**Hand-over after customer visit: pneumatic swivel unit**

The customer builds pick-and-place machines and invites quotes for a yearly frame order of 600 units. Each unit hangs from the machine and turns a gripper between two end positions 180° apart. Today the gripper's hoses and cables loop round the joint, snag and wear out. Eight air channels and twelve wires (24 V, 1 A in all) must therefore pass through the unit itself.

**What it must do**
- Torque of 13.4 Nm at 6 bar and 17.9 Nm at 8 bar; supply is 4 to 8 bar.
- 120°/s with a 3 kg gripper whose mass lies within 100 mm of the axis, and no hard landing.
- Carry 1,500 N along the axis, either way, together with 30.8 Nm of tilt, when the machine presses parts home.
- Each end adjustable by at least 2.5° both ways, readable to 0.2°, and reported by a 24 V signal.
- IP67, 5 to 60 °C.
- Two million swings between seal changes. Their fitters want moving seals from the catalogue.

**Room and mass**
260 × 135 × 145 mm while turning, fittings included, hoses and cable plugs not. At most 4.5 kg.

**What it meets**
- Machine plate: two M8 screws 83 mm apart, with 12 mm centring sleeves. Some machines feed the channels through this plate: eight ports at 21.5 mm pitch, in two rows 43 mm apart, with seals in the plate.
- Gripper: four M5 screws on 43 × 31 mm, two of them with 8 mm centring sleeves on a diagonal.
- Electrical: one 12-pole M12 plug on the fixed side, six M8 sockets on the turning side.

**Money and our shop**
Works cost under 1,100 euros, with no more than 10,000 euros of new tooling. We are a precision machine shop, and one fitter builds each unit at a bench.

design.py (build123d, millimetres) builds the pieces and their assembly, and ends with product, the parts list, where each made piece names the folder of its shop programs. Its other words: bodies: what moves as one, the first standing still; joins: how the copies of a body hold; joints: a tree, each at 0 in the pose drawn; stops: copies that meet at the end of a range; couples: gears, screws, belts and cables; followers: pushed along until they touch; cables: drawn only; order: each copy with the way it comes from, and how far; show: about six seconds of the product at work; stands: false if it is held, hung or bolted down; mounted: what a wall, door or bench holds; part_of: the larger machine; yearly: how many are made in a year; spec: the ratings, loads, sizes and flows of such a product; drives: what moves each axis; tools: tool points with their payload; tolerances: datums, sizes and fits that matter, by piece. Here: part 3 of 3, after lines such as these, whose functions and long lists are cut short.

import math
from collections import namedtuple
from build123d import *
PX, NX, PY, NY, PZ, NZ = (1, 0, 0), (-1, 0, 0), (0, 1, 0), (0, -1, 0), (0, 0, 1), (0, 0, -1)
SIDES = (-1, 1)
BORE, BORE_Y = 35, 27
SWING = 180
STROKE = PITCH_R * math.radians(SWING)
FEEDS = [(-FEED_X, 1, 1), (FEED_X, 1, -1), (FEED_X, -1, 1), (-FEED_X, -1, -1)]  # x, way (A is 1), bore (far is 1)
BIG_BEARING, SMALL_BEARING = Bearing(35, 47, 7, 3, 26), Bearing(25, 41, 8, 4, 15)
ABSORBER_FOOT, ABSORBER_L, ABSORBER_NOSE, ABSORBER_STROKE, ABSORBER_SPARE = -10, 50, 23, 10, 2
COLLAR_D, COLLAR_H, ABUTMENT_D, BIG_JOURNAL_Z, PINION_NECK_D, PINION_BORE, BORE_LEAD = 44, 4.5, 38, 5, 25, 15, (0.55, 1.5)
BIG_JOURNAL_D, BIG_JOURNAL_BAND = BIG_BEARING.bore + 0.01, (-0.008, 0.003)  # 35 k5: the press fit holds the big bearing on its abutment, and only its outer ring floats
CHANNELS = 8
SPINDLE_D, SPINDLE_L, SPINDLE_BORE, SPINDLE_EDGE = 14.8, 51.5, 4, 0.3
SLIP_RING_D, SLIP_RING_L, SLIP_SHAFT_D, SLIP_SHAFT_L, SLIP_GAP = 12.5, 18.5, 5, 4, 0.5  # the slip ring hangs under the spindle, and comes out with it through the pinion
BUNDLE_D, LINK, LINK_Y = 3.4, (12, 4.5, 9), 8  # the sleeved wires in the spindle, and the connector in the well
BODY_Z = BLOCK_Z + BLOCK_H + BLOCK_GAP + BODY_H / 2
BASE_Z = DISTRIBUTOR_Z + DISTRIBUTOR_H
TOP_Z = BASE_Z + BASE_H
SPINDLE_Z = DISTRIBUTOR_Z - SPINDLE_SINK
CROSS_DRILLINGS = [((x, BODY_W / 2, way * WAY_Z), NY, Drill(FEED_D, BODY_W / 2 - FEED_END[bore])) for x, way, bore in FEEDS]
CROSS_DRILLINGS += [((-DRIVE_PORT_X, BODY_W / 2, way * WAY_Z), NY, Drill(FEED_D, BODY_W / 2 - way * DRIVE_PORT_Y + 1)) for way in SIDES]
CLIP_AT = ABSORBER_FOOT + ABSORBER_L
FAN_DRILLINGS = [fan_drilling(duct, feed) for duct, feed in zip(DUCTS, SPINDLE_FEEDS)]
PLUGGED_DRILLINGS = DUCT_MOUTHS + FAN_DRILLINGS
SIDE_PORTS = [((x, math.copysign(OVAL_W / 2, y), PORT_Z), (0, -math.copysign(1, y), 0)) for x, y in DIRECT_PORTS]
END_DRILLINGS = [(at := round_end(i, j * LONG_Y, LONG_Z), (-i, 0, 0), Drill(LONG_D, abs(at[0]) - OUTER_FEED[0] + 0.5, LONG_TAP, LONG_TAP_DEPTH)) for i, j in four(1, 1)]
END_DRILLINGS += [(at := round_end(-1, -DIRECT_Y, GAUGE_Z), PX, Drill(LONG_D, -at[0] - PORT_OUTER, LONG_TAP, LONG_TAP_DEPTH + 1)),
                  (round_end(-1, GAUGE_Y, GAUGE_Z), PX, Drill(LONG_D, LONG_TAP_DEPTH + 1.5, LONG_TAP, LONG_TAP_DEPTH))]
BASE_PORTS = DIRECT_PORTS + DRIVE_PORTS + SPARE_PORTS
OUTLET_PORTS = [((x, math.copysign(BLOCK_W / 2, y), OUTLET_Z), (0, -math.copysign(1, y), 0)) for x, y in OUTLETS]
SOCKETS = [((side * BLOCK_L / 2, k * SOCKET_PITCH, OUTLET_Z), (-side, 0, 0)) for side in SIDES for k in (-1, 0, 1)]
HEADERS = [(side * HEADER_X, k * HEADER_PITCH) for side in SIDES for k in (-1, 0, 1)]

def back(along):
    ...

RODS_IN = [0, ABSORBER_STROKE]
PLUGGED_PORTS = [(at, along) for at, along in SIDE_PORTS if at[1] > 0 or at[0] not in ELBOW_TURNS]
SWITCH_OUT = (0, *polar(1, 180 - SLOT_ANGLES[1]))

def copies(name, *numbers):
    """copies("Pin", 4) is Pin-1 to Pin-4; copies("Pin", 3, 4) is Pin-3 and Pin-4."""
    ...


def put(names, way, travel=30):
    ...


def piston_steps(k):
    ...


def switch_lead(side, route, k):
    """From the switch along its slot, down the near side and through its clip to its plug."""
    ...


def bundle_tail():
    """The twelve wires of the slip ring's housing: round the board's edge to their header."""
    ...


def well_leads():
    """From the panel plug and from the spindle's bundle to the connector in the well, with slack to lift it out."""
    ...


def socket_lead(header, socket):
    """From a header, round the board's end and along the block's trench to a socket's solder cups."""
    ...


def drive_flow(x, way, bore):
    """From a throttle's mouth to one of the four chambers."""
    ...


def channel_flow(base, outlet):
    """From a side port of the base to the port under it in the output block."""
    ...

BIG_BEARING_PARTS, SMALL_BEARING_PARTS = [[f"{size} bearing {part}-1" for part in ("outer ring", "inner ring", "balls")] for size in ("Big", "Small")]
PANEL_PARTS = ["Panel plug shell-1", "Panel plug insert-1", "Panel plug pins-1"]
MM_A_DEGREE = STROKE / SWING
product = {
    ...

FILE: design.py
    # The end caps are greased and seated at 12 Nm, which preloads them to twice the air's load. All screws are set with medium threadlocker, which is not listed
    "joins": [
        *[[ball, "Body-1", "press"] for ball in copies("Body ball", len(CROSS_DRILLINGS))],
        *[[ball, "Spindle-1", "press"] for ball in copies("Spindle ball", len(PLUGGED_DRILLINGS))],
        ["Big bearing inner ring-1", "Pinion-1", "press"], ["Spindle dowel-1", "Spindle-1", "press"], ["Slip ring shaft-1", "Spindle-1", "glue"],
        *[[f"Magnet-{k}", f"Piston-{k}", "glue"] for k in (1, 2)],
        *[[dowel, "Output block-1", "press"] for dowel in copies("Hub dowel", 2) + copies("Flange dowel", 2)],
        *[[plug, host, "glue"] for name, count, host in (("Drilling plug", len(END_DRILLINGS), "Distributor plate-1"), ("Direct port plug", len(BASE_PORTS), "Base plate-1"))
          for plug in copies(name, count)],
        ["Panel plug insert-1", "Panel plug shell-1", "crimp"], ["Slip ring bush-1", "Output block-1", "press"], ["Slip ring housing-1", "Slip ring bush-1", "press"],
        ["Link socket-1", "Distributor plate-1", "rests"],  # it lies in the well between its two leads
        *[[header, "Distributor board-1", "solder"] for header in ["Bundle header-1", *copies("Socket header", 6)]],
    ],
    "joints": [
        {"name": "swivel", "type": "hinge", "on": "frame", "moves": "output", "at": [0, 0, BODY_Z], "axis": [0, 0, 1], "range": [0, SWING]},  # -2.9 to 182.9 with both stops right out
        {"name": "near piston", "type": "slide", "on": "frame", "moves": "near piston", "at": [0, -BORE_Y, BODY_Z], "axis": [1, 0, 0], "range": [0, STROKE]},
        {"name": "far piston", "type": "slide", "on": "frame", "moves": "far piston", "at": [0, BORE_Y, BODY_Z], "axis": [1, 0, 0], "range": [-STROKE, 0]},
        *[{"name": f"{name} absorber", "type": "slide", "on": f"{name} piston", "moves": f"{name} absorber rod", "at": [side * STROKE / 2 + CLIP_AT, side * BORE_Y, BODY_Z], "axis": [1, 0, 0],
           "range": [pushed - ABSORBER_STROKE - ABSORBER_SPARE, pushed]} for name, side, pushed in zip(("near", "far"), SIDES, RODS_IN)],
    ],
    "couples": [
        {"follows": "near piston", "drive": "swivel", "ratio": MM_A_DEGREE, "between": ["Piston-1", "Pinion-1"]},
        {"follows": "far piston", "drive": "swivel", "ratio": -MM_A_DEGREE, "between": ["Piston-2", "Pinion-1"]},
    ],
    "followers": [
        {"joint": "near absorber", "between": ["Absorber rod-1", "Stop sleeve-1"], "toward": 1},
        {"joint": "far absorber", "between": ["Absorber rod-2", "Stop sleeve-2"], "toward": 1},
    ],
    "stops": [
        {"joint": "swivel", "at": 0, "between": ["Piston-2", "Stop sleeve-2"]},
        {"joint": "swivel", "at": SWING, "between": ["Piston-1", "Stop sleeve-1"]},
    ],
    # Two pistons of 35 mm give 577 N each at 6 bar, or 17.3 Nm on the 15 mm pitch radius; lip seals take about 0.9 Nm, bands, teeth and bearings 1.6, the X-rings 0.5, and an absorber's spring 0.4 near its stop. The peak is at 8 bar.
    "drives": [{"joint": "swivel", "by": ["Body-1", "Piston-1"], "rated": 13.4, "peak": 17.9, "speed": 120, "brake": False}],
    "tools": [{"on": "Output flange-1", "at": [0, 0, 0], "payload_kg": 3}],
    # Air, 4 to 8 bar, through a soft-start valve in the host's supply, which must fill the emptied unit slowly, and from the host's 5/2 valve, which its stop circuit vents: throttle 2 feeds way B, which turns the output to 180; throttle 1 feeds way A, which turns it back.
    # 24 V, 1 A in all, fused in the host, by the panel plug (pin 1 plus, pin 2 minus, ten signals): its leads plug into the bundle in the well, and that runs down the fixed spindle to the slip ring,
    # so that no wire twists. The slip ring's turning leads plug into the board, and so does the lead of each of six M8 sockets.
    # 24 V, 50 mA each, from two inputs of the host: one lead with its M8 plug to each magnetic switch. There is no electric motor, brake, encoder or fan.
    "cables": [
        *well_leads(),
        {"d": BUNDLE_D, "finish": "grey plastic", "through": [["frame", [0, 0, z], [0, 0, -1]] for z in (BASE_Z, SPINDLE_Z - SPINDLE_L + SLIP_SHAFT_L)]},
        bundle_tail(),
        *[socket_lead(header, socket) for header, socket in zip(HEADERS, SOCKETS)],
        switch_lead(-1, [((-14, -53.5, 84), (1, -0.7, 0.5)), ((-13, -61, 87.5), (-0.8, -0.7, -0.1)), ((-26, -63, 81), (-1, 0.1, -1)), ((-38, -59, 61), (-0.4, 0.25, -1)), ((-44, -51, 38), (-0.5, 0.5, -1)),
                         ((-63, -36.5, 18), (-1, 0.6, -0.6)), ((-87, -17, 5), (-1, 1.1, -0.3))], 0),
        switch_lead(1, [((8, -53.5, 85), (-1, -0.25, 0.25)), ((-11, -57.5, 90), (-1, -0.25, 0.1)), ((-30.5, -61, 86.5), (-1, -0.1, -0.6)), ((-46, -60, 69), (-0.6, 0.2, -1)), ((-59, -50, 37), (-0.5, 0.35, -1)),
                        ((-79, -39, 12), (-1, 0.6, -0.7)), ((-91, -29, 5.5), (-0.8, 1, -0.25))], 1),
    ],
    "order": [
        {"put": ["Body-1"]},
        put(copies("Body ball", len(CROSS_DRILLINGS)), PY, 10),
        put(copies("Way plug", 2), PX, 10),
        piston_steps(1), put("@piston 1", PX, 180),
        piston_steps(2), put("@piston 2", PX, 135),
        *[step for k in (1, 2) for step in ({"group": f"stop {k}", "steps": [{"put": [f"Stop sleeve-{k}"]}, put(f"Sleeve seal-{k}", NX, 15)]}, put(f"@stop {k}", PX, 30))],
        put(copies("Stop screw", 2), NZ, 15),  # down to the groove's floor, and back by 0.5
        put(copies("Scale ring", 2), PX, 20),
        put(copies("Lock cap", 2), PX, 15),
        {"group": "pinion", "steps": [{"put": ["Pinion-1"]}, put(BIG_BEARING_PARTS, PZ, 60)]},
        put("@pinion", NZ, 60),  # dot to dot, with the far piston on its stop and the near one a stroke from its own, gauged through the open end
        put(SMALL_BEARING_PARTS, PZ, 20),
        put("Shim-1", PZ, 15),
        put("Pinion circlip-1", PZ, 15),
        put("Bearing spacer-1", PZ, 15),
        *[step for k in (1, 2) for step in ({"group": f"end cap {k}", "steps": [{"put": [f"End cap-{k}"]}, put(f"Mouth seal-{k}", PX, 15)]}, put(f"@end cap {k}", NX, 20))],
        # Spindle, seals and slip ring are one cartridge, wired and tested on the bench; both its plugs stay on when it is fitted or its seals are changed
        {"group": "spindle", "steps": [{"put": ["Spindle-1"]}, put([*copies("Spindle ball", CHANNELS), "Spindle dowel-1"], PZ, 8),
                                       *[put(f"Spindle ball-{CHANNELS + k + 1}", back(along), 6) for k, (_, along, _) in enumerate(FAN_DRILLINGS)],
                                       *[put(seal, NZ, 55) for seal in reversed(copies("Rotary seal", CHANNELS + 1))], put(["Slip ring shaft-1", "Slip ring housing-1"], NZ, 10)]},
        put("@spindle", PZ, 80),
        put([*copies("Feed seal", CHANNELS), "Spindle room seal-1", *copies("Centring sleeve", 2), *copies("Drive port seal", 2)], PZ, 10),
        {"group": "distributor", "steps": [{"put": ["Distributor plate-1"]}, *[put(f"Drilling plug-{k + 1}", back(along), 10) for k, (_, along, _) in enumerate(END_DRILLINGS)]]},
        put("@distributor", PZ, 15),
        put(copies("Plate screw", 2) + copies("Spindle screw", 2), PZ, 25),
        put([*copies("Centring sleeve", 3, 4), *copies("Direct port seal", CHANNELS + 2), "Well seal-1"], PZ, 10),
        put("Base plate-1", PZ, 15),
        put(copies("Base screw", 2), PZ),
        put(copies("Direct port plug", len(BASE_PORTS)), PZ, 8),
        {"group": "block", "steps": [{"put": ["Output block-1"]}, put(["Bearing seal-1", *copies("Hub dowel", 2), *copies("Outlet seal", CHANNELS)], PZ, 15), put(copies("Flange dowel", 2), NZ, 10),
                                     put([*copies("Four pole socket", 2), "Three pole socket-1"], NX, 15), put([*copies("Four pole socket", 3, 4), "Three pole socket-2"], PX, 15)]},
        put("@block", NZ, 25),
        put(copies("Hub screw", 4), NZ),
        put("Slip ring bush-1", NZ, 20),
        {"group": "connector", "steps": [{"put": ["Connector cover-1"]}, put(PANEL_PARTS, NY, 15), put("Panel nut-1", PY, 12)]},
        put("Connector gasket-1", NY, 10),
        put("@connector", NY, 15),  # its leads go ahead of it into the well, with their plug on
        put(copies("Cover screw", 3), NY, 10),
        put(["Link socket-1", "Link plug-1"], PZ),
        {"group": "board", "steps": [{"put": ["Distributor board-1"]}, put(["Bundle header-1", *copies("Socket header", 6)], NZ, 10)]},
        put("@board", NZ, 15),
        put(copies("Board screw", 2), NZ, 15),
        {"group": "flange", "steps": [{"put": ["Output flange-1"]}, put("Flange gasket-1", PZ, 10)]},
        put("@flange", NZ, 15),
        put(copies("Flange screw", 4), NZ),
        put("Access gasket-1", PZ, 10),
        put("Access cover-1", PZ, 10),
        put(copies("Access screw", 2), PZ, 12),
        *[put([f"Base port {part}-{k + 1}" for part in ("plug", "ring")], back(along), 10) for k, (_, along) in enumerate(PLUGGED_PORTS)],
        *[put([f"Elbow {part}-{k}" for part in ("stud", "body", "band", "collar")], NY, 10) for k in (1, 2)],
        *[put([f"Throttle {part}-{k}" for part in ("body", "seal", "ring", "collar")], NX, 10) for k in (1, 2)],
        *[put([f"Fitting {part}-{k}" for part in ("body", "collar")], NY, 10) for k in (1, 2, 3, 4)],
        put(copies("Outlet plug", 4), PY, 10),
        put("Magnetic switch-1", NX, 75),
        put("Magnetic switch-2", PX, 75),
        put(copies("Switch screw", 2), SWITCH_OUT, 8),
        *[put([f"Lead plug screw-{k}", f"Lead plug grip-{k}"], NX, 20) for k in (1, 2)],
        put(copies("Lead clip", 2), NX, 20),
    ],
    "show": [{"move": {"swivel": SWING}, "seconds": 1.5}, {"move": {"swivel": SWING}, "seconds": 0.5}, {"move": {"swivel": 0}, "seconds": 1.5}, {"move": {"swivel": 0}, "seconds": 0.5},
             {"move": {"swivel": SWING}, "seconds": 1.5}, {"move": {"swivel": 0}, "seconds": 1.5}],
    "tolerances": {"Pinion": {"features": [{"at": [BIG_JOURNAL_D / 2, 0, BIG_JOURNAL_Z + BIG_BEARING.width / 2], "size": list(BIG_JOURNAL_BAND)}]}},
    "stands": False,
    "mounted": ["Base plate-1"],  # the host's two M8 screws pass both plates into the body, and are left out
    "part_of": "pick-and-place machine",
    "spec": {"grams": 4100, "size": [None, None, TOP_Z], "volts": 24, "ip": 67,
             "flows": [*[drive_flow(*feed) for feed in FEEDS], *[channel_flow(base, outlet) for base, outlet in zip(SIDE_PORTS, OUTLET_PORTS)]],
             "loads": [{"on": "Output flange-1", "newtons": 1500, "way": [0, 0, -1], "at": [20.5, 0, 0]}, {"joint": "swivel", "newton_metres": 17.9}]},  # 1500 N with 30.8 Nm of tilt
}
